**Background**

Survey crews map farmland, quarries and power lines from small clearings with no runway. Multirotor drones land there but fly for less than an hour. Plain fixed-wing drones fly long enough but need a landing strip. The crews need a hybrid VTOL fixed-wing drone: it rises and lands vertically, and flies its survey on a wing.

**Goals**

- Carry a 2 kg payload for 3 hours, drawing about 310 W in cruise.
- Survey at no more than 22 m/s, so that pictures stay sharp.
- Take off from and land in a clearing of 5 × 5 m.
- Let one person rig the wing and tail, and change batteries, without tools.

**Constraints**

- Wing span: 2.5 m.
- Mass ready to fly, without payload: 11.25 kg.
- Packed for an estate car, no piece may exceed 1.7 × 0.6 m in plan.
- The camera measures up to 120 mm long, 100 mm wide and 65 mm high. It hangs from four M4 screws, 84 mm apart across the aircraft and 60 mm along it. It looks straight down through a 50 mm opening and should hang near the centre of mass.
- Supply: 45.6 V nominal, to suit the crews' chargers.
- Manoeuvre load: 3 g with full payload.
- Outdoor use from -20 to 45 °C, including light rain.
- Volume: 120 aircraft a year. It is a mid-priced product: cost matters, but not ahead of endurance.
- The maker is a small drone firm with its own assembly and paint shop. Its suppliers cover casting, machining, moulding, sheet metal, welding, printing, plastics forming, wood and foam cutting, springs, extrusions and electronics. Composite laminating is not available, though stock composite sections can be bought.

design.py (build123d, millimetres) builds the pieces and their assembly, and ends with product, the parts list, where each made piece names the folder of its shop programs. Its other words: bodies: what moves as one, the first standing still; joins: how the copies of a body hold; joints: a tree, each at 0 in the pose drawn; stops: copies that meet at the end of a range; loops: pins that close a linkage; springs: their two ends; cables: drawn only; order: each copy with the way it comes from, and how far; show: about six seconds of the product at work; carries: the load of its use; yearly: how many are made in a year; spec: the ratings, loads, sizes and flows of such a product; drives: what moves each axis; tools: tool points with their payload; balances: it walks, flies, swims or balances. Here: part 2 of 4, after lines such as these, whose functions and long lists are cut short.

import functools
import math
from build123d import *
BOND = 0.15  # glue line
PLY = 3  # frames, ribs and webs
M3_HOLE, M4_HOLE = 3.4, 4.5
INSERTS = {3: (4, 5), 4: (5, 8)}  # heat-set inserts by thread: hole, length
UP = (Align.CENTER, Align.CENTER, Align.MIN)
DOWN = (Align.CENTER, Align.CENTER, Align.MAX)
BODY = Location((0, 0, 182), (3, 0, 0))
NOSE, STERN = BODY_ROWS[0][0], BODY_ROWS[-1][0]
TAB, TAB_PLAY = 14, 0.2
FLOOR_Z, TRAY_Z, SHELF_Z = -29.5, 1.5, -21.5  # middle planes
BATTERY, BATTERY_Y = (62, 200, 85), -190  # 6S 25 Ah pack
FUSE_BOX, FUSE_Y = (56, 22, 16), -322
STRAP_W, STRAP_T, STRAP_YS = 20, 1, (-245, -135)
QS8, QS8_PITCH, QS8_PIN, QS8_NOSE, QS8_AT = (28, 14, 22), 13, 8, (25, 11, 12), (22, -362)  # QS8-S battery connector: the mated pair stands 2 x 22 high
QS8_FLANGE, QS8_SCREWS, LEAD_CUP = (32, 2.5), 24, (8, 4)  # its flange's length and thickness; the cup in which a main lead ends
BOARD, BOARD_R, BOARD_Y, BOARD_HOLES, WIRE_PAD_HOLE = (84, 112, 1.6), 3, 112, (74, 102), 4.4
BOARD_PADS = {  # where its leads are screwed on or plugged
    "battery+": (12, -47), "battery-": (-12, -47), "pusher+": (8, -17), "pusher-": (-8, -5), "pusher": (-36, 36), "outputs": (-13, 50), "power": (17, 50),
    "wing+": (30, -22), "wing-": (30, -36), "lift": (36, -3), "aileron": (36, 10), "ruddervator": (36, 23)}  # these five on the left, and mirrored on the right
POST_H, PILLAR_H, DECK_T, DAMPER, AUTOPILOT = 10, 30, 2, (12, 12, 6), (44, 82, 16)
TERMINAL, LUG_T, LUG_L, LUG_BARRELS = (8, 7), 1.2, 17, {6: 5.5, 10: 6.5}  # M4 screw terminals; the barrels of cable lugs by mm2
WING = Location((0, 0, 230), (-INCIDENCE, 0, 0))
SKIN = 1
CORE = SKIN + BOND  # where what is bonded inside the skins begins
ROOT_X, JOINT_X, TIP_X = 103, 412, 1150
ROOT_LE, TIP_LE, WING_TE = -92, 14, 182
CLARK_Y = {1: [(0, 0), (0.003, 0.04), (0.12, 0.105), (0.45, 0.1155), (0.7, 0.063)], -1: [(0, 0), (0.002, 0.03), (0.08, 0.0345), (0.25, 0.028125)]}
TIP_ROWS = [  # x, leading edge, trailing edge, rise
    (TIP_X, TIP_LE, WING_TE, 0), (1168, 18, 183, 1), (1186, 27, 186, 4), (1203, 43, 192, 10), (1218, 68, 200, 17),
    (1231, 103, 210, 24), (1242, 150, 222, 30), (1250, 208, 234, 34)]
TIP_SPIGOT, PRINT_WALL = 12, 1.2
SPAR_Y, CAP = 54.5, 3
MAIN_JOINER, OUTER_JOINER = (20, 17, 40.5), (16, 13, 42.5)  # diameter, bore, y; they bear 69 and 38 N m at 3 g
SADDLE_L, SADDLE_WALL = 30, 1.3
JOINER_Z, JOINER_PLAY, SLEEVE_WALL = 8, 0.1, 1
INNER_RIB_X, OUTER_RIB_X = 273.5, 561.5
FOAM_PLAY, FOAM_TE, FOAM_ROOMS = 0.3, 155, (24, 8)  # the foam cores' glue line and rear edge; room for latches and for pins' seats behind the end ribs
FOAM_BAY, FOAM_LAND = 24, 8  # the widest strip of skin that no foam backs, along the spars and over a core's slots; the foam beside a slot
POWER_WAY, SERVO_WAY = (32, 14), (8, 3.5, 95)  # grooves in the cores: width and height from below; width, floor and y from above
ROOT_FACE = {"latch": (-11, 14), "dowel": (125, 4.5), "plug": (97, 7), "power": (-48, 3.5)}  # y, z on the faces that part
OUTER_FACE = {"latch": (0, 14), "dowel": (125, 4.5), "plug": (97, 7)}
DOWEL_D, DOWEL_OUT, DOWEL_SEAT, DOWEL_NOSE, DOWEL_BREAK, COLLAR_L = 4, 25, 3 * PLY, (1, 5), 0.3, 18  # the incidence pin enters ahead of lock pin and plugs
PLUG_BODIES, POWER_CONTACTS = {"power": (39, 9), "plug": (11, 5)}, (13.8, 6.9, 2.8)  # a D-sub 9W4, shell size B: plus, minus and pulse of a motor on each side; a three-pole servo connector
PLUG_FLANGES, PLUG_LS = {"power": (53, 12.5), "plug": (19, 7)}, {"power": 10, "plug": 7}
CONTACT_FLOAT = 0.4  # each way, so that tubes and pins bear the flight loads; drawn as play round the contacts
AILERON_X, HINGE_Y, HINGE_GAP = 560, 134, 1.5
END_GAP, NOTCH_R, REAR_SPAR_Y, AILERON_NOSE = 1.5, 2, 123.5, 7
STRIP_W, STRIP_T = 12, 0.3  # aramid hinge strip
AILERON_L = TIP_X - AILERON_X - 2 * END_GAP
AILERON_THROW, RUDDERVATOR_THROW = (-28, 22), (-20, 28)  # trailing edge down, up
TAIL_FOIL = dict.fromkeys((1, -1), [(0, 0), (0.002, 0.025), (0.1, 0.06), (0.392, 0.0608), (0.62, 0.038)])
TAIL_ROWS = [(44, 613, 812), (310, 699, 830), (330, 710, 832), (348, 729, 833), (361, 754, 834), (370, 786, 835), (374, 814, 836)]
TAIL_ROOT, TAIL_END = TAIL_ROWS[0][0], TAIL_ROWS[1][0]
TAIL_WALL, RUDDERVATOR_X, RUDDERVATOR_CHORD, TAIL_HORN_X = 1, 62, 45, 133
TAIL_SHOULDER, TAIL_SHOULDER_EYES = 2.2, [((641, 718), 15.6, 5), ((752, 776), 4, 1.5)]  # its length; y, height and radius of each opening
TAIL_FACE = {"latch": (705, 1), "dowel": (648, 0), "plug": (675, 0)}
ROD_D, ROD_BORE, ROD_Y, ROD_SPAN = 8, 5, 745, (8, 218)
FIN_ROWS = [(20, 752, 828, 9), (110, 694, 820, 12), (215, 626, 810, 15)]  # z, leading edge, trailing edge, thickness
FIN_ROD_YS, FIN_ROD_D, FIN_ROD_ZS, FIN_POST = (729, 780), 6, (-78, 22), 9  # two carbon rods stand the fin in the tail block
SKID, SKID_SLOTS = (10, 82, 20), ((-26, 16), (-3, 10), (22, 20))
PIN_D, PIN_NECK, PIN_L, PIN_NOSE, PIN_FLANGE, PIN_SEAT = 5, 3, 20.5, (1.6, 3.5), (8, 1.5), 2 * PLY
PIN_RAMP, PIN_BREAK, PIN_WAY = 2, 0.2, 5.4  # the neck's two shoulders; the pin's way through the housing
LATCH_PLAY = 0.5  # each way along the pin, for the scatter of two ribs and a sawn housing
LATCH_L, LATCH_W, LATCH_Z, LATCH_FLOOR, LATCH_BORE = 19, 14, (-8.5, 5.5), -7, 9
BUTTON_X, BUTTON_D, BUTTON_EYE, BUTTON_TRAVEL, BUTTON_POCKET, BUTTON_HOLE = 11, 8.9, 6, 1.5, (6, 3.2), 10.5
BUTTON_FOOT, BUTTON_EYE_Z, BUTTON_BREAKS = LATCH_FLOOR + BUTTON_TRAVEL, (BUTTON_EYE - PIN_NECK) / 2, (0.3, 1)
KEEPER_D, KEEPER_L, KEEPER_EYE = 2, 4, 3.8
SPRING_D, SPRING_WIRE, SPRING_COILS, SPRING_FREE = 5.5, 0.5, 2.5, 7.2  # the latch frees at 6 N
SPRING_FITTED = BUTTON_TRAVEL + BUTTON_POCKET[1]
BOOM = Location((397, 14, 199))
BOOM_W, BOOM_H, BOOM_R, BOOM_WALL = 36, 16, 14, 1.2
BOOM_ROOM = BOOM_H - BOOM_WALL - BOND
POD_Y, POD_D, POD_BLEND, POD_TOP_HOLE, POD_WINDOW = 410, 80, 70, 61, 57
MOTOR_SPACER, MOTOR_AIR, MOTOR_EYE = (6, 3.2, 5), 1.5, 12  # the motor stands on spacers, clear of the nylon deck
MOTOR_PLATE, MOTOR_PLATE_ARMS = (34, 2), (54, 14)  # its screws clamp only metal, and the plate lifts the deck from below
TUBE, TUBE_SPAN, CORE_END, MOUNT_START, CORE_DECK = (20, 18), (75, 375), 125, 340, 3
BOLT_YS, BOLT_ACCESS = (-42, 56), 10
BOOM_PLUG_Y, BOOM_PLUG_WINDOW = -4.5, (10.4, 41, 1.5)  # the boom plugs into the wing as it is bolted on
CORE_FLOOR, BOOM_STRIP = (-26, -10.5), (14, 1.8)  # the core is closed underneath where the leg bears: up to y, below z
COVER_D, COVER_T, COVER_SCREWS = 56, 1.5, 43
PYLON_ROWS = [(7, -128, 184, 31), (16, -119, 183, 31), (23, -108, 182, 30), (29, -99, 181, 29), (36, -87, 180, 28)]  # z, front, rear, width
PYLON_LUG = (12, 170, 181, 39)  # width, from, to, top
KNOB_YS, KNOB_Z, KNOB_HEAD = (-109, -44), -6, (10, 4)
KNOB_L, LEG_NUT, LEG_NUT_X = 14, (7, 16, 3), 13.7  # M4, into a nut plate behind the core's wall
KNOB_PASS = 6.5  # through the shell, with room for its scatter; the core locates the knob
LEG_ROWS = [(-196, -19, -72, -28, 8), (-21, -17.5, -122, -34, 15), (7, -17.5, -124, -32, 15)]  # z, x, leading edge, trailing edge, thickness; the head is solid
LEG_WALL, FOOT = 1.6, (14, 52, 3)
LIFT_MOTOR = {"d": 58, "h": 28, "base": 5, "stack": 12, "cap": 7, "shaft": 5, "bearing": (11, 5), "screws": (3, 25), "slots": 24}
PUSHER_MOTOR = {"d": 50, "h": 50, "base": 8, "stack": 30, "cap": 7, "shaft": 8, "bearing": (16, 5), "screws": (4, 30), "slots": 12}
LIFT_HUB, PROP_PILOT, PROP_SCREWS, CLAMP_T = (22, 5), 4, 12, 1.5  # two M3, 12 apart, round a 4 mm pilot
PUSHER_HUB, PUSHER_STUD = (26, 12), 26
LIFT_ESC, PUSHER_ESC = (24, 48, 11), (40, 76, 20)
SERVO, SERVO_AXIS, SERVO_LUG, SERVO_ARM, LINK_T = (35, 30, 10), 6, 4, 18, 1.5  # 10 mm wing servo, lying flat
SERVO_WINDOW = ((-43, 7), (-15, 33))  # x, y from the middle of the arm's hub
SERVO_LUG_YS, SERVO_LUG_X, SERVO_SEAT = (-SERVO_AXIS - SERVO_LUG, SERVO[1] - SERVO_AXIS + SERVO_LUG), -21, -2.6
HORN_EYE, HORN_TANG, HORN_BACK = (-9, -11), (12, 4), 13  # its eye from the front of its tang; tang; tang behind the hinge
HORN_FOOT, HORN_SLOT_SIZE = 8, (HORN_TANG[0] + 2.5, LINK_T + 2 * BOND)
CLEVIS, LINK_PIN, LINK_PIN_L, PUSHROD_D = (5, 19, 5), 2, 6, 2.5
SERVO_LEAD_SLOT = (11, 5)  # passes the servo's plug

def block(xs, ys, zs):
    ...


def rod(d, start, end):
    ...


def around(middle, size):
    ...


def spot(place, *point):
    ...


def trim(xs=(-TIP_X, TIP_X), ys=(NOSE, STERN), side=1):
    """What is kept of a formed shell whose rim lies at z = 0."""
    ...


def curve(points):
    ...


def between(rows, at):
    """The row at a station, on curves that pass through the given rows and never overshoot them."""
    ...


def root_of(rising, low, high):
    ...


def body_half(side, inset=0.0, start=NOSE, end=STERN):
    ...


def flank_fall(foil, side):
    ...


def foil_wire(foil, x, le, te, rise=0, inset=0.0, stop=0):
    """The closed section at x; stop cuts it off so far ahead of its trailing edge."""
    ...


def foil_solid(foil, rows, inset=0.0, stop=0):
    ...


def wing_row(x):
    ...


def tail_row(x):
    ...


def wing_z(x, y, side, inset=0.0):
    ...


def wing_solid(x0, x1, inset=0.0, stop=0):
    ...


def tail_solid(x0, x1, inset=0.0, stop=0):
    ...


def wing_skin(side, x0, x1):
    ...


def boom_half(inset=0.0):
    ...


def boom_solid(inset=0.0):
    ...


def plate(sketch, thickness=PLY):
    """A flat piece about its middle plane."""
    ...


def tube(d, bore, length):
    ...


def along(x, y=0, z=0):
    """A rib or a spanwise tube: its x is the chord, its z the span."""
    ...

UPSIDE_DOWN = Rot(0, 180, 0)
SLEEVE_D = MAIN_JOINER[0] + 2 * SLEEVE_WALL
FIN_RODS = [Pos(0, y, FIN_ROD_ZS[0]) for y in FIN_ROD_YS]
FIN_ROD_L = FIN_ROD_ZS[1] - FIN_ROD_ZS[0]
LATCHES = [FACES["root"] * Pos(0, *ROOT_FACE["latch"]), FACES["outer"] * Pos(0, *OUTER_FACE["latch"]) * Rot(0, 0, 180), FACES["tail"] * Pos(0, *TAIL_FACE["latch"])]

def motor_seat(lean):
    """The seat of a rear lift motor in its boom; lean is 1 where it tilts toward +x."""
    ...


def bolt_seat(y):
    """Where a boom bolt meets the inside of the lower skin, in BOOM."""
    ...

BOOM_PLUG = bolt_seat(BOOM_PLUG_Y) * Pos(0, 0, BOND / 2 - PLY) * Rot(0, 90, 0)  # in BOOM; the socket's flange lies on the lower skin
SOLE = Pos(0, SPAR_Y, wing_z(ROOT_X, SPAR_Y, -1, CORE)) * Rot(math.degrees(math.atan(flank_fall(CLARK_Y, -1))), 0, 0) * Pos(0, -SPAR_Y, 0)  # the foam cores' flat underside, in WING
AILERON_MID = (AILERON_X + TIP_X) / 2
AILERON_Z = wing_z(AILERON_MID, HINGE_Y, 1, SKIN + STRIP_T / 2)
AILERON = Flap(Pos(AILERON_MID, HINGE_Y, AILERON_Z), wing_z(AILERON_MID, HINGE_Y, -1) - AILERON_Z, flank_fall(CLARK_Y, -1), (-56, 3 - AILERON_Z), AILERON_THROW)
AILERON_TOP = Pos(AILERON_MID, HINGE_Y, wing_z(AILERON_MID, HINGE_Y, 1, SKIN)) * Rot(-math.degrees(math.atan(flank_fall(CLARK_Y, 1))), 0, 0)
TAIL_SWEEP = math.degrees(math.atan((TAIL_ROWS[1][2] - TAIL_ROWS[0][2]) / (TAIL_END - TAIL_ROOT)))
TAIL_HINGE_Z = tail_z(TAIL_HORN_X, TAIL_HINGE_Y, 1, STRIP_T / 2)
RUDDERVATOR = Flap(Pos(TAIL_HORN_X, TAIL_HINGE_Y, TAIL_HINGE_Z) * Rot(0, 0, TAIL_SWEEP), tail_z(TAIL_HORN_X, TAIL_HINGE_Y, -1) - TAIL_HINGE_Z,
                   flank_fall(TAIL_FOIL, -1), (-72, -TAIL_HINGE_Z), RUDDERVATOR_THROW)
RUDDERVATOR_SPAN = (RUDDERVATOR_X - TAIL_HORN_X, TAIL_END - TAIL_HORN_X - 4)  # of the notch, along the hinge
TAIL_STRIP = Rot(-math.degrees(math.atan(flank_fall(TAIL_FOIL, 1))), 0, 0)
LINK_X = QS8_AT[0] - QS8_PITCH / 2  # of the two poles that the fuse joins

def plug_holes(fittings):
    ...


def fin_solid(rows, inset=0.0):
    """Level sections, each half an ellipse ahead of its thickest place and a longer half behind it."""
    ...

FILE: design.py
def make_lower_fin():
    with BuildPart() as fin:
        add(fin_solid(FIN_ROWS))
        rods = [BODY * place for place in FIN_RODS]
        with BuildPart(mode=Mode.SUBTRACT):
            add(fin_solid([between(FIN_ROWS, FIN_ROWS[0][0] + 4), *FIN_ROWS[1:-1], between(FIN_ROWS, FIN_ROWS[-1][0] + 1)], PRINT_WALL))
            with Locations(*(place * Pos(0, 0, -2) for place in rods)):
                Box(20, FIN_POST, FIN_ROD_L, align=UP, mode=Mode.SUBTRACT)  # webs round the rods
        add(BODY * body_half(-1, -BOND, 600, STERN), mode=Mode.SUBTRACT)
        add(BODY * block((-20, 20), (590, STERN), (-1, 40)), mode=Mode.SUBTRACT)
        with Locations(*rods):
            Cylinder(FIN_ROD_D / 2 + 0.1, FIN_ROD_L, align=UP, mode=Mode.SUBTRACT)
        add(block((-2, 2), around(SKID_Y, 40), (FIN_ROWS[0][0] - 5, FIN_ROWS[0][0] + 1)))  # tenon for the skid
    return fin.part


SKID_Y = (FIN_ROWS[0][1] + FIN_ROWS[0][2]) / 2


def make_tail_skid():
    with BuildPart() as skid:
        Box(*SKID, align=UP)
        fillet(skid.edges().filter_by(Axis.X).group_by(Axis.Z)[0], 4)
        with BuildSketch(Plane.YZ):
            for y, length in SKID_SLOTS:
                with Locations((y, 8)):
                    SlotOverall(length, 6)
        extrude(amount=SKID[0], both=True, mode=Mode.SUBTRACT)
        with Locations((0, 0, SKID[2])):
            Box(4 + 2 * BOND, 40 + 2 * BOND, 5.3, align=DOWN, mode=Mode.SUBTRACT)
    return skid.part


def make_distribution_board():
    with BuildPart() as board:
        with BuildSketch():
            RectangleRounded(*BOARD[:2], BOARD_R)
            with GridLocations(*BOARD_HOLES, 2, 2):
                Circle(1.6, mode=Mode.SUBTRACT)
            with Locations(*((s * x, y) for name, (x, y) in BOARD_PADS.items() if name[-1] in "+-" for s in ((1, -1) if "wing" in name else (1,)))):
                Circle(WIRE_PAD_HOLE / 2, mode=Mode.SUBTRACT)
        extrude(amount=BOARD[2])
    return board.part


def make_autopilot_deck():
    with BuildSketch() as deck:
        RectangleRounded(*BOARD[:2], 5)
        with GridLocations(*BOARD_HOLES, 2, 2):
            Circle(M3_HOLE / 2, mode=Mode.SUBTRACT)
        SlotOverall(60, 16, rotation=90, mode=Mode.SUBTRACT)
    return plate(deck.sketch, DECK_T)


def make_damper():
    with BuildSketch() as pad:
        RectangleRounded(*DAMPER[:2], 2)
    return plate(pad.sketch, DAMPER[2])


# ================================================================ Wing

BOOM_HOLES = [(y, M4_HOLE) for y in BOLT_YS]  # up through boom, pylon and lower skin
BOOM_SOCKET_AT = spot(WING.inverse() * BOOM * BOOM_PLUG, PLY - PLUG_LS["power"], 0, 0)  # where the leads enter the socket's angled cups, in WING
POWER_RUN = Vector(ROOT_X + 22, *ROOT_FACE["power"]), BOOM_SOCKET_AT - Vector(12, 0, 0)  # the leads' straight run through the inner panel
INNER_SKIN_HOLES = {  # by skin: places with z pointing out, diameters
    1: [(WING.inverse() * latch * Pos(BUTTON_X, 0, 16), BUTTON_HOLE) for latch in LATCHES[:2]],
    -1: [(WING.inverse() * BOOM * Pos(0, y, 18) * UPSIDE_DOWN, d) for y, d in BOOM_HOLES]}


def power_run(x):
    start, end = POWER_RUN
    return start + (end - start) * ((x - start.X) / (end.X - start.X))


def plug_window(x=0, y=BOOM_PLUG_Y):
    width, length, radius = BOOM_PLUG_WINDOW
    return rounded_prism(around(x, width), around(y, length), radius)


@functools.cache
def make_inner_skin(side):
    with BuildPart() as skin:
        add(wing_skin(side, ROOT_X, JOINT_X))
        add(trim((ROOT_X, JOINT_X), (NOSE, WING_TE), side), mode=Mode.INTERSECT)
        for place, d in INNER_SKIN_HOLES[side]:
            with Locations(place):
                Cylinder(d / 2, 14, align=DOWN, mode=Mode.SUBTRACT)
        if side < 0:
            add(plug_window(BOOM_SOCKET_AT.X, BOOM_SOCKET_AT.Y), mode=Mode.SUBTRACT)
    return skin.part


def rounded_prism(xs, ys, radius, place=Location(), reach=30):
    with BuildPart() as prism:
        with BuildSketch(Plane(place)):
            with Locations((sum(xs) / 2, sum(ys) / 2)):
                RectangleRounded(xs[1] - xs[0], ys[1] - ys[0], radius)
        extrude(amount=reach, both=True)
    return prism.part


AILERON_NOTCH = ((AILERON_X, TIP_X + 20), (HINGE_Y - HINGE_GAP / 2, WING_TE + 20))


@functools.cache
def make_outer_skin(side):
    with BuildPart() as skin:
        add(wing_skin(side, JOINT_X, TIP_X))
        add(trim((JOINT_X, TIP_X), side=side), mode=Mode.INTERSECT)
        add(rounded_prism(*AILERON_NOTCH, NOTCH_R), mode=Mode.SUBTRACT)
        if side < 0:
            add(rounded_prism(*SERVO_WINDOW, NOTCH_R, AILERON.hinge * AILERON.servo), mode=Mode.SUBTRACT)
    return skin.part


def rib_outline(foil, row, inset, stop):
    return Plane.YZ.offset(row[0]).to_local_coords(Face(foil_wire(foil, *row, inset=inset, stop=stop)))


def end_rib(outline, fittings, tubes, fixed=False):
    """The rib on a face that parts; fixed: it holds the lock pin and the dowel, where the other lets them slide in."""
    with BuildSketch() as rib:
        add(outline)
        with Locations(fittings["latch"]):
            Circle(PIN_D / 2 + (0.05 if fixed else 0.25), mode=Mode.SUBTRACT)
        with Locations(fittings["dowel"]):
            Circle(DOWEL_D / 2 + (0.05 if fixed else 0.1), mode=Mode.SUBTRACT)
        for at, size in plug_holes(fittings):
            with Locations(at):
                Rectangle(*size, mode=Mode.SUBTRACT)
        for y, z, d in tubes:
            with Locations((y, z)):
                Circle(d / 2 + 0.1, mode=Mode.SUBTRACT)
    return plate(rib.sketch)


def make_root_rib():
    return end_rib(rib_outline(CLARK_Y, wing_row(ROOT_X + PLY), CORE, 12), ROOT_FACE, [(MAIN_JOINER[2], JOINER_Z, SLEEVE_D)])


def make_joint_rib(fixed):
    outline = rib_outline(CLARK_Y, wing_row(JOINT_X + PLY * fixed), CORE, 12)
    return end_rib(outline, OUTER_FACE, [(OUTER_JOINER[2], JOINER_Z, OUTER_JOINER[0] + 2 * SLEEVE_WALL)], fixed)


def make_nose_rib(x):  # from the leading edge to the spar; it ends the joiner sleeves
    with BuildSketch() as rib:
        add(rib_outline(CLARK_Y, wing_row(x + PLY / 2), CORE, 12))
        with Locations((SPAR_Y - PLY / 2, 0)):
            Rectangle(200, 80, align=(Align.MIN, Align.CENTER), mode=Mode.SUBTRACT)
        if x < JOINT_X:
            with Locations((power_run(x).Y, power_run(x).Z + 1)):
                SlotOverall(POWER_WAY[0] + 6, 8, mode=Mode.SUBTRACT)
    return plate(rib.sketch)


def make_rear_rib(x):  # from the spar to the trailing edge; it closes the wing at the aileron's inner end
    with BuildSketch() as rib:
        add(rib_outline(CLARK_Y, wing_row(x + PLY / 2), CORE, 12))
        with Locations((SPAR_Y + PLY / 2, 0)):
            Rectangle(200, 80, align=(Align.MAX, Align.CENTER), mode=Mode.SUBTRACT)
        with Locations(OUTER_FACE["plug"]):
            SlotOverall(36, 9, mode=Mode.SUBTRACT)
    return plate(rib.sketch)


SPARS = {"inner": (ROOT_X + PLY, JOINT_X - PLY), "outer": (JOINT_X + PLY, TIP_X - TIP_SPIGOT), "rear": (AILERON_X, TIP_X - TIP_SPIGOT)}


def spar_line(panel, side, depth=0.0):
    """The line along a spar, depth inside the skin's glue line, from the spar's inner end."""
    (start, end), y = SPARS[panel], REAR_SPAR_Y if panel == "rear" else SPAR_Y
    xs = [start + (end - start) * k / 6 for k in range(7)]
    return [(x - start, side * (min(abs(wing_z(x, at, side, CORE)) for at in around(y, PLY)) - depth)) for x in xs]


def between_lines(top, bottom):
    with BuildSketch() as strip:
        with BuildLine():
            Spline(*top)
            Spline(*bottom)
            Line(top[0], bottom[0])
            Line(top[-1], bottom[-1])
        make_face()
    return strip.sketch


def make_spar_web(panel):
    depth = CAP * (panel != "rear")
    return plate(between_lines(spar_line(panel, 1, depth), spar_line(panel, -1, depth)))


DOUBLER_ENDS = {"inner": JOINT_X - PLY, "outer": AILERON_X - PLY}


def make_spar_doubler(panel):  # a second web along the joiners, lapped over both caps: 3.5 MPa in webs and bonds at 3 g
    with BuildSketch() as doubler:
        add(between_lines(spar_line(panel, 1, BOND), spar_line(panel, -1, BOND)))
        with Locations((DOUBLER_ENDS[panel] - SPARS[panel][0] - BOND, 0)):
            Rectangle(TIP_X, 80, align=(Align.MIN, Align.CENTER), mode=Mode.SUBTRACT)
    return plate(doubler.sketch)


def saddle_front(joiner):
    return joiner[2] - joiner[0] / 2 - SLEEVE_WALL - 0.1 - SADDLE_WALL


LATCHED_SPAN = ROOT_X + PLY + FOAM_ROOMS[0], JOINT_X - PLY - FOAM_ROOMS[0]
SERVO_BAY = AILERON_MID + SERVO_WINDOW[0][0] - 3, AILERON_MID + SERVO_WINDOW[0][1] + 3
FOAM_FRONT, FOAM_REAR = SPAR_Y + CAP / 2 + FOAM_BAY, SERVO_WAY[2] + SERVO_WAY[0] / 2 + FOAM_LAND  # of the cores behind the spar, and of those ahead of the aileron
FOAM_CORES = {  # span, front (None: the leading edge), rear, the leads that it passes, slots that lighten it
    "root nose": ((LATCHED_SPAN[0], INNER_RIB_X - PLY / 2), None, saddle_front(MAIN_JOINER), "power", 0),
    "boom nose": ((INNER_RIB_X + PLY / 2, LATCHED_SPAN[1]), None, saddle_front(OUTER_JOINER), "power", 0),
    "inner rear": (LATCHED_SPAN, FOAM_FRONT, FOAM_TE, "servo", 2),
    "joint nose": ((JOINT_X + PLY + FOAM_ROOMS[1], AILERON_X), None, saddle_front(OUTER_JOINER), None, 2),
    "joint rear": ((JOINT_X + PLY + FOAM_ROOMS[1], AILERON_X - PLY), FOAM_FRONT, FOAM_TE, "servo", 2),
    "outer nose": ((OUTER_RIB_X + PLY / 2, TIP_X - TIP_SPIGOT), None, saddle_front(OUTER_JOINER), None, 1),
    "middle rear": ((AILERON_X, SERVO_BAY[0]), FOAM_FRONT, FOAM_REAR, "servo", 0),
    "outer rear": ((SERVO_BAY[1], TIP_X - TIP_SPIGOT), FOAM_FRONT, FOAM_REAR, None, 0)}


def foam_plan(name):
    """A core's ends and edges, in SOLE."""
    (start, end), front, rear, *_ = FOAM_CORES[name]
    return (start + FOAM_PLAY, end - FOAM_PLAY), (wing_row(start)[1] - 1 if front is None else front, rear - FOAM_PLAY)


def foam_slots(name):
    """Middle and length of each slot, from the spar's side on. In a nose core they end short of the swept leading edge."""
    (start, end), (front, rear) = foam_plan(name)
    slots = []
    for k in range(FOAM_CORES[name][4]):
        reach, nose = (k + 1) * (FOAM_LAND + FOAM_BAY), FOAM_CORES[name][1] is None
        stop = root_of(lambda x: wing_row(x)[1] + 1.5 * FOAM_LAND + reach - rear, start, end) if nose else end
        slots.append((((start + stop) / 2, rear - reach + FOAM_BAY / 2 if nose else front + reach - FOAM_BAY / 2), stop - start - 2 * FOAM_LAND))
    return slots


@functools.cache
def make_foam_core(name):
    """Both skins are bonded to it, and their seam at the leading edge is backed."""
    xs, ys = foam_plan(name)
    with BuildPart() as core:
        add(SOLE.inverse() * wing_solid(*xs, CORE, 12))
        add(block((0, TIP_X), ys, (-1, 40)), mode=Mode.INTERSECT)
        for middle, length in foam_slots(name):
            with BuildSketch(), Locations(middle):
                SlotOverall(length, FOAM_BAY)
            extrude(amount=40, both=True, mode=Mode.SUBTRACT)
        if FOAM_CORES[name][3] == "power":
            start, end = (Vector(p.X, p.Y) for p in map(power_run, (ROOT_X, JOINT_X)))
            with BuildSketch():
                SlotCenterPoint((start + end) / 2, end, POWER_WAY[0])
            extrude(amount=POWER_WAY[1], both=True, mode=Mode.SUBTRACT)
        if FOAM_CORES[name][3] == "servo":
            width, floor, y = SERVO_WAY
            add(block((0, TIP_X), around(y, width), (floor, 40)), mode=Mode.SUBTRACT)
    return core.part


def make_saddle(joiner):  # hands the load at each end of a joiner's sleeve to the spar
    r = joiner[0] / 2 + SLEEVE_WALL
    with BuildSketch() as saddle:
        Circle(r + 0.1 + SADDLE_WALL)
        Rectangle(SPAR_Y - PLY / 2 - 0.1 - joiner[2], 2 * r, align=(Align.MIN, Align.CENTER))
        Circle(r + 0.1, mode=Mode.SUBTRACT)
    return plate(saddle.sketch, SADDLE_L)


def make_pin_collar(d):  # doubles the outer panel's end rib round a pin
    with BuildSketch() as collar:
        SlotOverall(COLLAR_L, 2 * d)
        Circle(d / 2 + 0.05, mode=Mode.SUBTRACT)
    return plate(collar.sketch)


def make_spar_cap(panel, side):
    return plate(between_lines(spar_line(panel, side), spar_line(panel, side, CAP)), CAP)


def make_boom_block(y):  # takes a boom bolt's insert between the skins, against the end rib
    x, (hole, depth) = BOOM.position.X, INSERTS[4]
    width = 2 * (JOINT_X - PLY - BOND - x)
    with BuildPart() as hardpoint:
        outline = (BOOM * bolt_seat(y)).inverse() * WING * Pos(-width, 0, 0) * Face(foil_wire(CLARK_Y, *wing_row(x + width / 2), inset=CORE, stop=12))
        extrude(outline, width, dir=(1, 0, 0))
        Box(width + 2, 20, 80, mode=Mode.INTERSECT)
        Cylinder(hole / 2, 2 * (depth + 4), mode=Mode.SUBTRACT)
    return hardpoint.part


@functools.cache
def make_wing_tip():
    with BuildPart() as tip:
        add(foil_solid(CLARK_Y, TIP_ROWS))
        add(wing_solid(TIP_X - TIP_SPIGOT, TIP_X + 1, CORE, 12) & block((TIP_X - 20, TIP_X + 2), (0, REAR_SPAR_Y + PLY / 2), (-20, 30)))
        add(foil_solid(CLARK_Y, [(*wing_row(TIP_X + 2), 0), *((x, le + rise / 3, te, rise) for x, le, te, rise in TIP_ROWS[1:-2])], PRINT_WALL + 0.3, 20), mode=Mode.SUBTRACT)
        add(wing_solid(TIP_X - TIP_SPIGOT - 1, TIP_X + 3, CORE + PRINT_WALL, 20) & block((TIP_X - 20, TIP_X + 4), (0, REAR_SPAR_Y - PLY / 2), (-20, 30)), mode=Mode.SUBTRACT)
    return tip.part


def aileron_trough(inset, lift=0.0):
    """The aileron's lower shell as a solid, in AILERON_TOP: an upright nose wall, the lower flank, and ends with draft."""
    front, into = HINGE_Y + AILERON_NOSE + inset, AILERON_TOP.inverse()
    corners = [(front, AILERON_Z + 6), (front, wing_z(AILERON_MID, front, -1, inset)), (WING_TE + 6, wing_z(AILERON_MID, WING_TE + 6, -1, inset)), (WING_TE + 6, AILERON_Z + 6)]
    with BuildPart() as trough:
        with BuildSketch(Plane(into * along(AILERON_MID))):
            with BuildLine():
                Polyline(*corners, close=True)
            section = make_face()
            fillet(section.vertices().sort_by_distance((*corners[1], 0))[0], 2 - inset)
        extrude(amount=AILERON_L, both=True)
        with BuildSketch(Plane.XZ):
            half, lean = AILERON_L / 2 - inset, math.tan(math.radians(10))
            Polygon((-half + 20 * lean, -20), (half - 20 * lean, -20), (half + lift * lean, lift), (-half - lift * lean, lift), align=None)
        extrude(amount=80, both=True, mode=Mode.INTERSECT)
    return trough.part


AILERON_CHORD = (WING_TE - HINGE_Y) * math.hypot(1, flank_fall(CLARK_Y, 1))
HORN_SLOT = AILERON_TOP.inverse() * AILERON.hinge * AILERON.horn


def make_aileron_shell():
    with BuildPart() as shell:
        add(aileron_trough(0))
        add(aileron_trough(SKIN, 1), mode=Mode.SUBTRACT)
        add(trim(around(0, AILERON_L), (0, AILERON_CHORD), -1), mode=Mode.INTERSECT)
        with BuildSketch(Plane(HORN_SLOT * Pos(0, HORN_TANG[0] / 2, 0))):
            SlotOverall(*HORN_SLOT_SIZE, rotation=90)
        extrude(amount=2, both=True, mode=Mode.SUBTRACT)
    return shell.part


def make_aileron_skin():
    with BuildPart() as skin:
        with Locations((0, (AILERON_CHORD + HINGE_GAP / 2) / 2)):
            Box(AILERON_L, AILERON_CHORD - HINGE_GAP / 2, SKIN, align=UP)
    return skin.part


def make_hinge_strip(length):  # aramid cloth
    with BuildSketch() as strip:
        Rectangle(length, STRIP_W)
    return plate(strip.sketch, STRIP_T)


def make_horn(tail):  # in its own plane: x runs aft, y up. The aileron's tang reaches its top skin
    (eye_y, eye_z), (length, height) = HORN_EYE, HORN_TANG
    front, rear = (height, height - 1) if tail else (root_of(lambda z: spot(HORN_SLOT, 0, y, z).Z + 0.1, 0, 12) for y in (0, length))
    with BuildSketch() as horn:
        Polygon((0, front), (0, 0), (-3, 0), (eye_y - 2, eye_z + 2), (eye_y + 2, eye_z - 2), (length + HORN_FOOT, -1.5), (length + HORN_FOOT, 0), (length, 0), (length, rear), align=None)
        with Locations(HORN_EYE):
            Circle(3)
            Circle(LINK_PIN / 2 + 0.05, mode=Mode.SUBTRACT)
    return plate(horn.sketch, LINK_T)


def servo_mount(top):
    """Round a servo, in its frame: the walls and roof, the room inside them, and the two screw pilots."""
    (x0, x1), (y0, y1) = SERVO_WINDOW
    walls = block((x0 - 3, x1 + 3), (y0 - 3, y1 + 3), (-12, top))
    with BuildPart() as room:
        add(rounded_prism((x0, x1), (y0, y1), NOTCH_R, Pos(0, 0, SERVO[2] / 2 - 12), 12))
        for y, wall in zip(SERVO_LUG_YS, (y0, y1)):
            add(block(around(SERVO_LUG_X, 9), sorted((wall - math.copysign(1, y - wall), y + math.copysign(3.5, y - wall))), (1, 12)), mode=Mode.SUBTRACT)
    pilots = [rod(1.8, (SERVO_LUG_X, y, 0), (SERVO_LUG_X, y, 7.3)) for y in SERVO_LUG_YS]
    return walls, room.part, pilots, block((x0 - 4, x0 + 1), around(SERVO[1] / 2, SERVO_LEAD_SLOT[0]), around(0, SERVO_LEAD_SLOT[1]))


@functools.cache
def make_servo_frame():  # bonded on the lower skin round the servo window
    walls, room, pilots, lead = servo_mount(SERVO[2] / 2 + 2.5)
    with BuildPart() as frame:
        add(walls)
        add((AILERON.hinge * AILERON.servo).inverse() * wing_solid(AILERON_MID - 80, AILERON_MID + 40, CORE, 12), mode=Mode.INTERSECT)
        add([room, *pilots, lead], mode=Mode.SUBTRACT)
        add(rounded_prism((-36, 0), (-1, 19), 4), mode=Mode.SUBTRACT)
    return frame.part


@functools.cache
def make_servo_cover(tail):
    flap, solid = (RUDDERVATOR, tail_solid) if tail else (AILERON, wing_solid)
    into, x = (flap.hinge * flap.servo).inverse(), flap.hinge.position.X
    (x0, x1), (y0, y1) = SERVO_WINDOW
    with BuildPart() as cover:
        add(rounded_prism((x0 + 0.3, x1 - 0.3), (y0 + 0.3, y1 - 0.3), NOTCH_R, Pos(0, 0, -11), 10))
        add(into * solid(x - 70, x + 30), mode=Mode.INTERSECT)
        with BuildPart(mode=Mode.SUBTRACT):
            add(into * solid(x - 70, x + 30, PRINT_WALL, 12))
            with Locations(*((SERVO_LUG_X, y, 0) for y in SERVO_LUG_YS)):
                Cylinder(3.6, 30, mode=Mode.SUBTRACT)  # posts that clamp the servo's lugs
        with Locations(*(Pos(SERVO_LUG_X, y, SERVO_SEAT - 10) * UPSIDE_DOWN for y in SERVO_LUG_YS)):
            CounterBoreHole(1.25, 2.4, 10, 20)
        add(rounded_prism((-3.2, 3.2), (-11.5, 11.5), 2), mode=Mode.SUBTRACT)  # the arm swings here
    return cover.part

# ================================================================ Tail

def ruddervator_wedge(inset, x0, x1):
    """The ruddervator's section from x0 to x1 along its hinge: flat above and below, the nose bevelled for its throw."""
    fall = flank_fall(TAIL_FOIL, 1) / math.cos(math.radians(TAIL_SWEEP))
    chord = RUDDERVATOR_CHORD * math.cos(math.radians(TAIL_SWEEP))
    top, under, bevel = STRIP_T / 2 - inset, -2 * TAIL_HINGE_Z - STRIP_T / 2 + inset, math.tan(math.radians(-RUDDERVATOR_THROW[0] + 2))
    front, end = HINGE_GAP / 2 + inset * 1.2, chord - 14 * inset
    foot = front + (top - under) * bevel
    with BuildPart() as wedge:
        with BuildSketch(Plane.YZ.offset(x0)):
            Polygon((front, top - fall * front), (foot, under + fall * foot), (end, under + fall * end), (end, top - fall * end), align=None)
        extrude(amount=x1 - x0)
    return wedge.part


def strip_recess():
    return TAIL_STRIP * block(RUDDERVATOR_SPAN, around(0, STRIP_W + 0.4), (-STRIP_T / 2, 2))


@functools.cache
def make_ruddervator():
    x0, x1 = RUDDERVATOR_SPAN[0] + 1, RUDDERVATOR_SPAN[1] - 1
    with BuildPart() as flap:
        add(ruddervator_wedge(0, x0, x1))
        with BuildPart(mode=Mode.SUBTRACT):
            add(ruddervator_wedge(TAIL_WALL + STRIP_T / 2, x0 - 1, x1 + 1))
            Box(8, 100, 40, mode=Mode.SUBTRACT)  # solid at the horn
        add(strip_recess(), mode=Mode.SUBTRACT)
        add(RUDDERVATOR.horn * block(around(0, LINK_T + TAB_PLAY), (-0.1, HORN_TANG[0] + 0.1), (-1, HORN_TANG[1] + 0.1)), mode=Mode.SUBTRACT)
    return flap.part


@functools.cache
def make_tail_panel():
    hinge, servo = RUDDERVATOR.hinge, RUDDERVATOR.hinge * RUDDERVATOR.servo
    walls, room, pilots, lead = servo_mount(12)
    x0, x1 = RUDDERVATOR_SPAN
    with BuildPart() as panel:
        add(tail_solid(TAIL_ROOT, TAIL_END))
        add(foil_solid(TAIL_FOIL, TAIL_ROWS[1:]))
        with BuildPart(mode=Mode.SUBTRACT):  # the room inside, less spar, ribs and servo pocket
            add(tail_solid(TAIL_ROOT - 1, TAIL_END + 8, TAIL_WALL, 14))
            add(foil_solid(TAIL_FOIL, [(x, le + 2, te) for x, le, te in TAIL_ROWS[1:-2]], PRINT_WALL, 20))
            add(hinge * block((x0 - 1.2, x1 + 30), (-STRIP_W / 2 - 1.2, 80), (-30, 10)), mode=Mode.SUBTRACT)
            add(block((TAIL_ROOT + PLY, TAIL_END - 14), around(ROD_Y, 1.2), (-20, 20)), mode=Mode.SUBTRACT)
            add(rod(ROD_D + 2.6, (TAIL_ROOT + PLY, ROD_Y, 0), (ROD_SPAN[1] + 2, ROD_Y, 0)), mode=Mode.SUBTRACT)
            add(servo * walls, mode=Mode.SUBTRACT)
            for y in around(TAIL_FACE["latch"][0], LATCH_W + 3):  # webs beside the latch bear the thumb
                add(block((TAIL_ROOT + PLY + 1, TAIL_ROOT + PLY + LATCH_L), around(y, 1.8), (-20, 20)), mode=Mode.SUBTRACT)
            with BuildPart(mode=Mode.SUBTRACT):  # a shoulder for the root rib
                add(block((TAIL_ROOT + PLY + BOND, TAIL_ROOT + PLY + TAIL_SHOULDER), TAIL_ROWS[0][1:], (-20, 20)))
                add([rounded_prism(ys, around(0, h), r, along(TAIL_ROOT + PLY), 2 * PLY) for ys, h, r in TAIL_SHOULDER_EYES], mode=Mode.SUBTRACT)
        add([servo * cut for cut in (room, *pilots, lead, rod(5, (0, 9, 0), (SERVO_WINDOW[0][1] + 4, 9, 0)))], mode=Mode.SUBTRACT)
        add(rod(ROD_D + 0.2, (TAIL_ROOT, ROD_Y, 0), (ROD_SPAN[1], ROD_Y, 0)), mode=Mode.SUBTRACT)
        add(hinge * block((x0, x1), (-HINGE_GAP / 2, 80), (-30, 10)), mode=Mode.SUBTRACT)
        add(hinge * strip_recess(), mode=Mode.SUBTRACT)
        add(rounded_prism((TAIL_ROOT - 10, TAIL_ROOT + BUTTON_X + BUTTON_HOLE / 2), around(TAIL_FACE["latch"][0], BUTTON_HOLE), BUTTON_HOLE / 2 - 0.1, Pos(0, 0, 12), 8), mode=Mode.SUBTRACT)
    return panel.part


def make_tail_rib():
    return end_rib(rib_outline(TAIL_FOIL, tail_row(TAIL_ROOT + PLY), TAIL_WALL + BOND, 16), TAIL_FACE, [(ROD_Y, 0, ROD_D)])


# ================================================================ Latch

KEEPER_Z = BUTTON_EYE_Z - BUTTON_TRAVEL / 2  # in the middle of the eye's travel


def make_latch_housing():
    with BuildPart() as housing:
        add(block((PLY, PLY + LATCH_L), around(0, LATCH_W), LATCH_Z))
        with Locations((BUTTON_X, 0, LATCH_FLOOR)):
            Cylinder(LATCH_BORE / 2, 20, align=UP, mode=Mode.SUBTRACT)
        chamfer(housing.faces().sort_by(Axis.Z)[-1].inner_wires()[0].edges(), BUTTON_BREAKS[0])
        add(rod(PIN_WAY, (0, 0, 0), (30, 0, 0)), mode=Mode.SUBTRACT)
        add(rod(KEEPER_D, (BUTTON_X, 0, KEEPER_Z), (BUTTON_X, LATCH_W, KEEPER_Z)), mode=Mode.SUBTRACT)
    return housing.part


def make_latch_button(top):
    """Drawn locked: the foot of its eye lies in the lock pin's neck."""
    with BuildPart() as button:
        with Locations((0, 0, BUTTON_FOOT)):
            Cylinder(BUTTON_D / 2, top - BUTTON_FOOT, align=UP)
        chamfer(button.edges().group_by(Axis.Z)[-1], BUTTON_BREAKS[1])
        chamfer(button.edges().group_by(Axis.Z)[0], BUTTON_BREAKS[0])
        with Locations((0, 0, BUTTON_FOOT)):
            Cylinder(BUTTON_POCKET[0] / 2, BUTTON_POCKET[1], align=UP, mode=Mode.SUBTRACT)
        add(rod(BUTTON_EYE, (-10, 0, BUTTON_EYE_Z), (10, 0, BUTTON_EYE_Z)), mode=Mode.SUBTRACT)
        add(rod(KEEPER_EYE, (0, 0, BUTTON_EYE_Z), (0, 10, BUTTON_EYE_Z)), mode=Mode.SUBTRACT)
    return button.part


PIN_NECK_Z = around(BUTTON_X, BUTTON_D + 2 * LATCH_PLAY)
PIN_PROFILE = [(0, PIN_L), (PIN_NOSE[0] / 2, PIN_L), (PIN_D / 2, PIN_L - PIN_NOSE[1]), (PIN_D / 2, PIN_NECK_Z[1] + PIN_BREAK), (PIN_D / 2 - PIN_BREAK, PIN_NECK_Z[1]),
               (PIN_NECK / 2, PIN_NECK_Z[1]), (PIN_NECK / 2, PIN_NECK_Z[0]), (PIN_D / 2, PIN_NECK_Z[0] - PIN_RAMP),
               (PIN_D / 2, -PIN_SEAT), (PIN_FLANGE[0] / 2, -PIN_SEAT), (PIN_FLANGE[0] / 2, -PIN_SEAT - PIN_FLANGE[1]), (0, -PIN_SEAT - PIN_FLANGE[1])]


def make_lock_pin():
    """Its 26 degree nose pushes the button down as the panel goes home."""
    with BuildPart() as pin:
        with BuildSketch(Plane.XZ):
            Polygon(*PIN_PROFILE, align=None)
        revolve(axis=Axis.Z)
    return pin.part


def make_incidence_pin():
    """Its tapered nose turns the panel true before anything else enters."""
    r = DOWEL_D / 2
    with BuildPart() as pin:
        with BuildSketch(Plane.XZ):
            Polygon((0, -DOWEL_SEAT), (r - DOWEL_BREAK, -DOWEL_SEAT), (r, DOWEL_BREAK - DOWEL_SEAT), (r, DOWEL_OUT - DOWEL_NOSE[1]), (DOWEL_NOSE[0] / 2, DOWEL_OUT), (0, DOWEL_OUT), align=None)
        revolve(axis=Axis.Z)
    return pin.part


def make_latch_spring():
    return tube(SPRING_D, SPRING_D - 2 * SPRING_WIRE, SPRING_FITTED)


# ================================================================ Booms

def boom_shell(holes, window):
    """One half, rim down; holes are (y, diameter) along its crown."""
    with BuildPart() as shell:
        add(boom_half())
        add(boom_half(BOOM_WALL), mode=Mode.SUBTRACT)
        add(trim(ys=around(0, 3 * POD_Y)), mode=Mode.INTERSECT)
        for y, d in [*holes, (POD_Y, window), (-POD_Y, window)]:
            with Locations((0, y, 0)):
                Cylinder(d / 2, BOOM_H + 1, align=UP, mode=Mode.SUBTRACT)
    return shell.part


def make_boom_upper_shell():
    with BuildPart() as shell:
        add(boom_shell(BOOM_HOLES, POD_TOP_HOLE))
        add(plug_window(), mode=Mode.SUBTRACT)
    return shell.part


@functools.cache
def make_boom_lower_shell():
    """Drawn rim down, so that the left boom's inboard side lies at +x."""
    with BuildPart() as shell:
        add(boom_shell([(y, BOLT_ACCESS) for y in BOLT_YS], POD_WINDOW))
        add([rod(KNOB_PASS, (0, y, -KNOB_Z), (BOOM_W, y, -KNOB_Z)) for y in KNOB_YS], mode=Mode.SUBTRACT)
    return shell.part


def make_boom_seam_strip():  # laps the halves' seam between core and motor mount
    with BuildPart() as strip:
        add(boom_solid(BOOM_WALL + BOND))
        add(block((0, BOOM_W), (CORE_END + BOND, MOUNT_START - BOND), around(0, BOOM_STRIP[0])), mode=Mode.INTERSECT)
        add(boom_solid(BOOM_WALL + BOND + BOOM_STRIP[1]), mode=Mode.SUBTRACT)
    return strip.part


def make_boom_core():  # joins the two tubes under the pylon
    height, length, thickness = LEG_NUT
    with BuildPart() as core:
        add(boom_solid(BOOM_WALL + BOND))
        Box(BOOM_W, 2 * CORE_END, 2 * BOOM_H, mode=Mode.INTERSECT)
        for end in (1, -1):
            add(rod(TUBE[0] + 0.2, (0, end * TUBE_SPAN[0], 0), (0, end * (CORE_END + 1), 0)), mode=Mode.SUBTRACT)
        add(rod(TUBE[1] - 2, (0, -CORE_END, 0), (0, CORE_END, 0)), mode=Mode.SUBTRACT)
        with BuildPart(mode=Mode.SUBTRACT):
            add(rounded_prism((-9.5, 9.5), around(0, 2 * TUBE_SPAN[0] - 8), 4, Pos(0, 0, BOOM_ROOM - CORE_DECK - 20), 20))
            add(block(around(0, BOOM_W), (-CORE_END, CORE_FLOOR[0]), (-40, CORE_FLOOR[1])), mode=Mode.SUBTRACT)
        add([plug_window(), rod(BOLT_ACCESS, (0, BOLT_YS[0], 0), (0, BOLT_YS[0], -BOOM_H))], mode=Mode.SUBTRACT)
        for y, d in BOOM_HOLES:
            add(rod(d, (0, y, 0), (0, y, BOOM_H)), mode=Mode.SUBTRACT)
        for y in KNOB_YS:
            for s in (1, -1):  # the nut plates go in from below
                add(block(sorted((s * (LEG_NUT_X - thickness - 0.2), s * LEG_NUT_X)), around(y, length + 0.4), (-BOOM_H, KNOB_Z + height / 2)), mode=Mode.SUBTRACT)
                add(rod(M4_HOLE, (s * (LEG_NUT_X - 1), y, KNOB_Z), (s * BOOM_W, y, KNOB_Z)), mode=Mode.SUBTRACT)
    return core.part


def make_leg_nut(tapped=True):
    with BuildSketch() as nut:
        RectangleRounded(*LEG_NUT[:2], 1)
        if tapped:
            Circle(2, mode=Mode.SUBTRACT)  # M4
    return plate(nut.sketch, LEG_NUT[2])


COVER_Z = -BOOM_H + COVER_T


@functools.cache
def make_motor_mount():  # rear left and front right
    seat, (thread, circle) = motor_seat(1), LIFT_MOTOR["screws"]
    with BuildPart() as mount:
        add(block((-13, 13), (MOUNT_START, POD_Y - 20), around(0, 2 * BOOM_H)))
        with Locations((0, POD_Y, 0)):
            Cylinder(POD_TOP_HOLE / 2 + 2, 2 * BOOM_H)
        add(boom_solid(BOOM_WALL + BOND), mode=Mode.INTERSECT)
        with Locations(seat * Pos(0, 0, -MOTOR_AIR)):
            Cylinder(POD_TOP_HOLE / 2 - 0.8, 20, align=UP, mode=Mode.SUBTRACT)
        with BuildPart(mode=Mode.SUBTRACT):  # the controller's room under the deck
            with Locations((0, POD_Y, 0)):
                Cylinder(POD_WINDOW / 2, 2 * BOOM_H + 2)
            with Locations(seat * Pos(0, 0, -MOTOR_SPACER[2])):
                Box(100, 100, 30, align=UP, mode=Mode.SUBTRACT)
            for s in (1, -1):
                add(block(sorted((s * (COVER_SCREWS / 2 - 3.5), s * 40)), around(POD_Y, 7), (COVER_Z, BOOM_H)), mode=Mode.SUBTRACT)
        add(rod(TUBE[0] + 0.2, (0, MOUNT_START - 1, 0), (0, TUBE_SPAN[1], 0)), mode=Mode.SUBTRACT)
        add(rod(TUBE[1] - 2, (0, MOUNT_START, -2), (0, POD_Y - 22, -2)) & rod(TUBE[1], (0, MOUNT_START, 0), (0, POD_Y, 0)), mode=Mode.SUBTRACT)
        add([rod(2.3, (x, POD_Y, -BOOM_H), (x, POD_Y, COVER_Z + 10)) for x in around(0, COVER_SCREWS)], mode=Mode.SUBTRACT)
        with Locations(seat):
            through = 2 * MOTOR_SPACER[2] + 2
            Cylinder(MOTOR_EYE / 2, through, mode=Mode.SUBTRACT)
            with PolarLocations(circle / 2, 4, 45):
                Cylinder(MOTOR_SPACER[0] / 2 + BOND, through, mode=Mode.SUBTRACT)
            with Locations((0, 22), (0, -22)):
                Cylinder(4.5, through, mode=Mode.SUBTRACT)  # motor leads and air
    return mount.part


def make_motor_plate():
    with BuildSketch() as cross:
        Circle(MOTOR_PLATE[0] / 2)
        for turn in (45, 135):
            RectangleRounded(*MOTOR_PLATE_ARMS, 4, rotation=turn)
        Circle(MOTOR_EYE / 2, mode=Mode.SUBTRACT)
        with PolarLocations(LIFT_MOTOR["screws"][1] / 2, 4, 45):
            Circle(M3_HOLE / 2, mode=Mode.SUBTRACT)
    return plate(cross.sketch, MOTOR_PLATE[1])


def make_pod_cover():  # the controller's heat sink
    with BuildSketch() as cover:
        Circle(COVER_D / 2)
        with GridLocations(COVER_SCREWS, 0, 2, 1):
            Circle(1.6, mode=Mode.SUBTRACT)
        with GridLocations(34, 22, 2, 2):
            Circle(2.5, mode=Mode.SUBTRACT)  # air and drain
    return plate(cover.sketch, COVER_T)


def blade_solid(rows, inset=0.0, ruled=False):
    """Level sections with round ends, from rows of z, x, front, rear and width."""
    wires = []
    for z, x, front, rear, width in rows:
        with BuildSketch(Plane((x, (front + rear) / 2, z))) as section:
            SlotOverall(rear - front - 2 * inset, width - 2 * inset, rotation=90)
        wires.append(section.sketch.wire())
    return Solid.make_loft(wires, ruled)


@functools.cache
def make_pylon():
    into, x = BOOM.inverse() * WING, BOOM.position.X
    width, start, end, top = PYLON_LUG
    with BuildPart() as pylon:
        add(blade_solid([(z, 0, *row) for z, *row in PYLON_ROWS]))
        add(into * block(around(x, 60), (-200, 300), (-0.5, 40)), mode=Mode.SUBTRACT)
        add(into * wing_solid(x - 30, x + 30, -0.03), mode=Mode.SUBTRACT)
        add(rounded_prism(around(0, width), (start, end), 3, Pos(0, 0, top - 12), 12))  # stands behind the trailing edge
        add(boom_solid(-BOND), mode=Mode.SUBTRACT)
        for y, d in BOOM_HOLES:
            add(rod(d, (0, y, 0), (0, y, 40)), mode=Mode.SUBTRACT)
        length, across_flange = PLUG_FLANGES["power"]
        add([plug_window(), BOOM_PLUG * block((-10, PLY + 1), around(0, length + 0.4), around(0, across_flange + 0.4))], mode=Mode.SUBTRACT)  # the plug's flange lies on the ledge
        for ys in ((BOOM_PLUG_Y + length / 2 + 2, BOLT_YS[1] - 8), (BOLT_YS[1] + 8, 150)):
            add(rounded_prism((-11, 11), ys, 4, reach=40), mode=Mode.SUBTRACT)
    return pylon.part


KNOB_SEAT = LEG_ROWS[1][1] - LEG_ROWS[1][4] / 2


@functools.cache
def make_leg():
    z, x, front, rear, _ = LEG_ROWS[0]
    with BuildPart() as leg:
        add(blade_solid(LEG_ROWS, ruled=True))
        with BuildSketch(Plane((x, (front + rear) / 2, z))):
            RectangleRounded(*FOOT[:2], 4)
        extrude(amount=-FOOT[2])
        with BuildPart(mode=Mode.SUBTRACT):
            add(blade_solid(LEG_ROWS[:2], LEG_WALL, True))
        add(boom_solid(-0.03), mode=Mode.SUBTRACT)
        add(rod(4.2, (x, (front + rear) / 2, z - FOOT[2]), (x, (front + rear) / 2, z + 2)), mode=Mode.SUBTRACT)  # drain
        add([rod(M4_HOLE, (-30, y, KNOB_Z), (0, y, KNOB_Z)) for y in KNOB_YS], mode=Mode.SUBTRACT)
    return leg.part


def make_propeller_clamp():
    with BuildSketch() as clamp:
        Circle(LIFT_HUB[0] / 2)
        with GridLocations(0, PROP_SCREWS, 1, 2):
            Circle(1.6, mode=Mode.SUBTRACT)
    return plate(clamp.sketch, CLAMP_T)


# ================================================================ Bought pieces

def motor_stack(motor):
    """The stator's outer radius, and the heights between which its teeth lie."""
    return motor["d"] / 2 - 3.5, around((motor["base"] + motor["h"] - 3) / 2, motor["stack"])


def bearing_zs(motor):
    return 1, motor["h"] - 4 - motor["bearing"][1]


def motor_screws(motor):
    """Round the axis: the lift motor's lie between the propeller's."""
    return [Rot(0, 0, 45 * (motor is LIFT_MOTOR) + 90 * k) * Pos(motor["screws"][1] / 2, 0, 0) for k in range(4)]


def make_motor_base(motor):
    bore, width = motor["bearing"]
    with BuildPart() as base:
        Cylinder(motor["d"] / 2, motor["base"], align=UP)
        with PolarLocations(motor["d"] * 0.36, 4, 45 * (motor is PUSHER_MOTOR)):
            Cylinder(motor["d"] * 0.085, motor["base"], align=UP, mode=Mode.SUBTRACT)
        Cylinder(bore / 2 + 2, motor["h"] - 4, align=UP)  # bearing tube
        Cylinder(bore / 2 - 1, motor["h"], align=UP, mode=Mode.SUBTRACT)
        with Locations((0, 0, 0), (0, 0, bearing_zs(motor)[1])):
            Cylinder(bore / 2, width + 1, align=UP, mode=Mode.SUBTRACT)
        with Locations(*motor_screws(motor)):
            Cylinder(motor["screws"][0] / 2, motor["base"], align=UP, mode=Mode.SUBTRACT)
    return base.part


def make_motor_stator(motor):
    radius, (low, high) = motor_stack(motor)
    with BuildPart() as stator:
        with BuildSketch(Plane.XY.offset(low)):
            Circle(radius)
            Circle(motor["bearing"][0] / 2 + 2, mode=Mode.SUBTRACT)
            with PolarLocations(radius - 3, motor["slots"]):
                Rectangle(12, 1.5, mode=Mode.SUBTRACT)
        extrude(amount=high - low)
    return stator.part


def make_motor_magnets(motor):
    """The steel ring with the magnets on its inside."""
    radius, _ = motor_stack(motor)
    with BuildPart() as ring:
        with BuildSketch(Plane.XY.offset(motor["base"] + 0.5)):
            Circle(motor["d"] / 2)
            Circle(radius + 0.4, mode=Mode.SUBTRACT)
            with PolarLocations(radius + 1, motor["slots"] * 7 // 6):
                Rectangle(2.4, 1, mode=Mode.SUBTRACT)
        extrude(amount=motor["h"] - motor["cap"] - motor["base"] - 0.5)
    return ring.part


def make_motor_bell(motor):
    r, h, shaft = motor["d"] / 2, motor["h"], motor["shaft"] / 2 - 0.02
    lift = motor is LIFT_MOTOR
    seat = (LIFT_HUB if lift else PUSHER_HUB)[0] / 2
    with BuildPart() as bell:
        with BuildSketch(Plane.XZ):
            Polygon((0, 0.5), (shaft, 0.5), (shaft, h - 3.8), (r - 4, h - 3.8), (r - 2.5, h - motor["cap"]), (r, h - motor["cap"]), (r, h - 4), (r - 3, h - 2),
                    (seat, h - 1.5), (seat, h), (0, h), align=None)
        revolve(axis=Axis.Z)
        with Locations((0, 0, h)):
            with PolarLocations((seat + r - 4) / 2, 6):
                Cylinder((r - seat) * 0.27, 10, mode=Mode.SUBTRACT)  # air windows
            Cylinder(*((PROP_PILOT / 2, 4) if lift else (motor["shaft"] / 2, PUSHER_STUD)), align=UP)
            if lift:
                with GridLocations(0, PROP_SCREWS, 1, 2):
                    Cylinder(1.5, 4, align=DOWN, mode=Mode.SUBTRACT)
    return bell.part


def make_motor_bearing(motor):
    return tube(motor["bearing"][0], motor["shaft"], motor["bearing"][1])


def make_propeller(blade, pitch, hub, bore, hand, screws=0):
    """Two blades along y; with hand 1 it blows toward -z as it turns anticlockwise about +z."""
    with BuildPart() as prop:
        wires = []
        for r in (5, 12, 22, 34, 48, 65, 85, 110, 135, 160, 180, 193, 200, blade[-1][0]):
            _, chord, thick = between(blade, r)
            twist = math.degrees(math.atan2(pitch, 2 * math.pi * max(r, 50))) * min(max(r - 12, 0) / 38, 1)
            sides = [[(-chord / 2 * math.cos(a) * hand, 0, side * thick / 2 * math.sin(a) * (1 + 0.4 * math.cos(a) * min(r / 50, 1))) for a in (k * math.pi / 6 for k in range(7))] for side in (1, -1)]
            wires.append(Pos(0, r, hub[1] / 2) * Rot(0, hand * twist, 0) * Wire([curve(sides[0]), curve(sides[1][::-1])]))
        one = Solid.make_loft(wires)
        Cylinder(hub[0] / 2, hub[1], align=UP)
        add([one, Rot(0, 0, 180) * one])
        Hole(bore / 2 + 0.05)
        if screws:
            with GridLocations(0, screws, 1, 2):
                Hole(1.6)
    return prop.part


def make_case(size, radius=2):
    """A bought unit in a plain case, standing on z = 0."""
    with BuildPart() as case:
        Box(*size, align=UP)
        fillet(case.edges().filter_by(Axis.Z), radius)
        chamfer(case.edges().group_by(Axis.Z)[-1], min(radius / 2, 1))
    return case.part


def make_pusher_controller():
    with BuildPart() as esc:
        add(make_case(PUSHER_ESC))
        with Locations((0, 0, PUSHER_ESC[2])), GridLocations(5, 0, 7, 1):
            Box(3, PUSHER_ESC[1], 6, align=DOWN, mode=Mode.SUBTRACT)  # cooling fins
    return esc.part


def make_autopilot():
    with BuildPart() as unit:
        add(make_case(AUTOPILOT, 4))
        with Locations((0, 0, AUTOPILOT[2])):
            Box(38, 38, 14, align=UP)  # inertial sensors and barometer
            with GridLocations(18, 62, 2, 2):
                Box(13, 4.5, 4, align=DOWN, mode=Mode.SUBTRACT)  # JST-GH sockets
    return unit.part


GNSS_AT, GNSS_MAST, GNSS, GNSS_SCREWS, GNSS_FOOT = (0, 362), 50, (50, 15), 30, 3  # two masts fix the compass's heading
RADIO, RADIO_AT, RECEIVER, RECEIVER_AT = (28, 50, 12), (-22, 320), (20, 40, 10), (26, 316)
AIRSPEED, AIRSPEED_AT, PUSHER_ESC_AT = (22, 18, 10), (0, -394), (0, 245)


def make_gnss():
    with BuildPart() as puck:
        Cylinder(GNSS[0] / 2, GNSS[1], align=UP)
        fillet(puck.edges().group_by(Axis.Z)[-1], 6)
        with Locations((0, 0, GNSS[1])), GridLocations(0, GNSS_SCREWS, 1, 2):
            CounterBoreHole(1.6, 3.2, GNSS[1] - GNSS_FOOT)
    return puck.part


def make_switch_nut():
    with BuildPart() as nut:
        with BuildSketch():
            RegularPolygon(5, 6, major_radius=False)
            Circle(4, mode=Mode.SUBTRACT)
        extrude(amount=2)
    return nut.part


def make_safety_switch():
    with BuildPart() as switch:
        Cylinder(4, 10, align=DOWN)
        Cylinder(5.5, 2, align=UP)
        Cylinder(3, 5, align=UP)
    return switch.part


RUBBER_GROMMET_HOLE = 14  # hole in the panel
RUBBER_GROMMET_T = 1.5  # panel thickness
RUBBER_GROMMET_BORE = 10  # bore, for the cable
RUBBER_GROMMET_OD = 18  # flange diameter
RUBBER_GROMMET_F = 2  # flange thickness, each side
RUBBER_GROMMET_H = 5.5  # height over all
RUBBER_GROMMET_SKIN = 0  # skin that closes the bore at the outer face, 0 if open


def make_rubber_grommet_grommet():
    with BuildPart() as grommet:
        with Locations((0, 0, RUBBER_GROMMET_F / 2), (0, 0, -RUBBER_GROMMET_T - RUBBER_GROMMET_F / 2)):
            Cylinder(RUBBER_GROMMET_OD / 2, RUBBER_GROMMET_F)
        fillet(grommet.edges(), 0.4 * RUBBER_GROMMET_F)
        with Locations((0, 0, -RUBBER_GROMMET_T / 2)):
            Cylinder(RUBBER_GROMMET_HOLE / 2, RUBBER_GROMMET_T)  # the groove that the panel sits in
        with Locations((0, 0, RUBBER_GROMMET_F - RUBBER_GROMMET_SKIN)):
            Cylinder(RUBBER_GROMMET_BORE / 2, RUBBER_GROMMET_H - RUBBER_GROMMET_SKIN, align=(Align.CENTER, Align.CENTER, Align.MAX), mode=Mode.SUBTRACT)
        rims = grommet.edges().filter_by(GeomType.CIRCLE).filter_by(lambda e: abs(e.radius - RUBBER_GROMMET_BORE / 2) < 0.01).sort_by(Axis.Z)
        fillet(rims[:1] if RUBBER_GROMMET_SKIN else rims, 0.2 * RUBBER_GROMMET_F)
    return grommet.part


def make_strap():
    width, low, high = 2 * BATTERY[0] + 1, FLOOR_Z - PLY / 2, FLOOR_Z + PLY / 2 + BATTERY[2]
    with BuildPart() as strap:
        with BuildSketch(Plane.XZ):
            with Locations((0, (low + high) / 2)):
                RectangleRounded(width + 2 * STRAP_T, high - low + 2 * STRAP_T, STRAP_T)
                Rectangle(width, high - low, mode=Mode.SUBTRACT)
        extrude(amount=STRAP_W / 2, both=True)
    return strap.part


def make_battery_plug():
    """The airframe's half of a QS8-S pair, standing on its flange; the pins lie inside its shroud."""
    with BuildPart() as plug:
        Box(*QS8, align=UP)
        with BuildSketch():
            RectangleRounded(QS8[0], QS8_FLANGE[0], 6)
            with GridLocations(0, QS8_SCREWS, 1, 2):
                Circle(M3_HOLE / 2, mode=Mode.SUBTRACT)
        extrude(amount=QS8_FLANGE[1])
        with Locations((0, 0, QS8[2] - QS8_NOSE[2])):
            Box(QS8_NOSE[0] + 0.2, QS8_NOSE[1] + 0.2, QS8_NOSE[2], align=UP, mode=Mode.SUBTRACT)
            with GridLocations(QS8_PITCH, 0, 2, 1):
                Cylinder(QS8_PIN / 2, QS8_NOSE[2] - 1, align=UP)
        with GridLocations(QS8_PITCH, 0, 2, 1):
            Cylinder(LEAD_CUP[0] / 2, LEAD_CUP[1], align=UP, mode=Mode.SUBTRACT)
    return plug.part


def make_battery_socket():
    """The pack's half, on the face where the two meet; its live contacts lie deep in its nose."""
    with BuildPart() as socket:
        Box(*QS8, align=UP)
        Box(*QS8_NOSE, align=DOWN)
        with GridLocations(QS8_PITCH, 0, 2, 1):
            Cylinder(QS8_PIN / 2, QS8_NOSE[2], align=DOWN, mode=Mode.SUBTRACT)
    return socket.part


def make_main_fuse():
    with BuildPart() as holder:
        add(make_case(FUSE_BOX))
        with GridLocations(2 * LINK_X, 0, 2, 1):
            Cylinder(LEAD_CUP[0] / 2, LEAD_CUP[1], align=UP, mode=Mode.SUBTRACT)
    return holder.part


def make_terminal():
    with BuildPart() as terminal:
        Cylinder(TERMINAL[0] / 2, TERMINAL[1], align=UP)
        Cylinder(WIRE_PAD_HOLE / 2 - 0.05, BOARD[2] + 0.4, align=DOWN)
        with Locations((0, 0, TERMINAL[1])):
            Cylinder(2, TERMINAL[1] - 1, align=DOWN, mode=Mode.SUBTRACT)  # M4
    return terminal.part


def make_lug(area):
    """The lead leaves toward +y."""
    d = LUG_BARRELS[area]
    with BuildPart() as lug:
        with BuildSketch():
            Circle(4.5)
            Rectangle(d, 9, align=(Align.CENTER, Align.MIN))
            Circle(2.15, mode=Mode.SUBTRACT)
        extrude(amount=LUG_T)
        add(rod(d, (0, 7, (d + LUG_T) / 2), (0, LUG_L, (d + LUG_T) / 2)))  # as crimped, with its sleeve
    return lug.part


def make_connector(kind, male):
    """Sits in its rib or wall, flush with the face that parts, on a flange behind it; the pins point to -x."""
    contacts = {"power": [*((s * y, 0, 3.6) for y in POWER_CONTACTS[:2] for s in (1, -1)), *((s * POWER_CONTACTS[2], 1.4, 1) for s in (-1, 0, 1)), *((y, -1.4, 1) for y in (-1.4, 1.4))],
                "plug": [(y, 0, 1) for y in (-2.5, 0, 2.5)]}[kind]
    size, inward = PLUG_BODIES[kind], 1 if male else -1
    with BuildPart() as connector:
        add(block(sorted((0, inward * PLUG_LS[kind])), around(0, size[0]), around(0, size[1])))
        add(block(sorted((inward * PLY, inward * (PLY + 1))), *(around(0, side) for side in PLUG_FLANGES[kind])))
        add([rod(d + 2 * CONTACT_FLOAT * (not male), (0, y, z), (-5 - 0.5 * (not male), y, z)) for y, z, d in contacts], mode=Mode.ADD if male else Mode.SUBTRACT)
    return connector.part
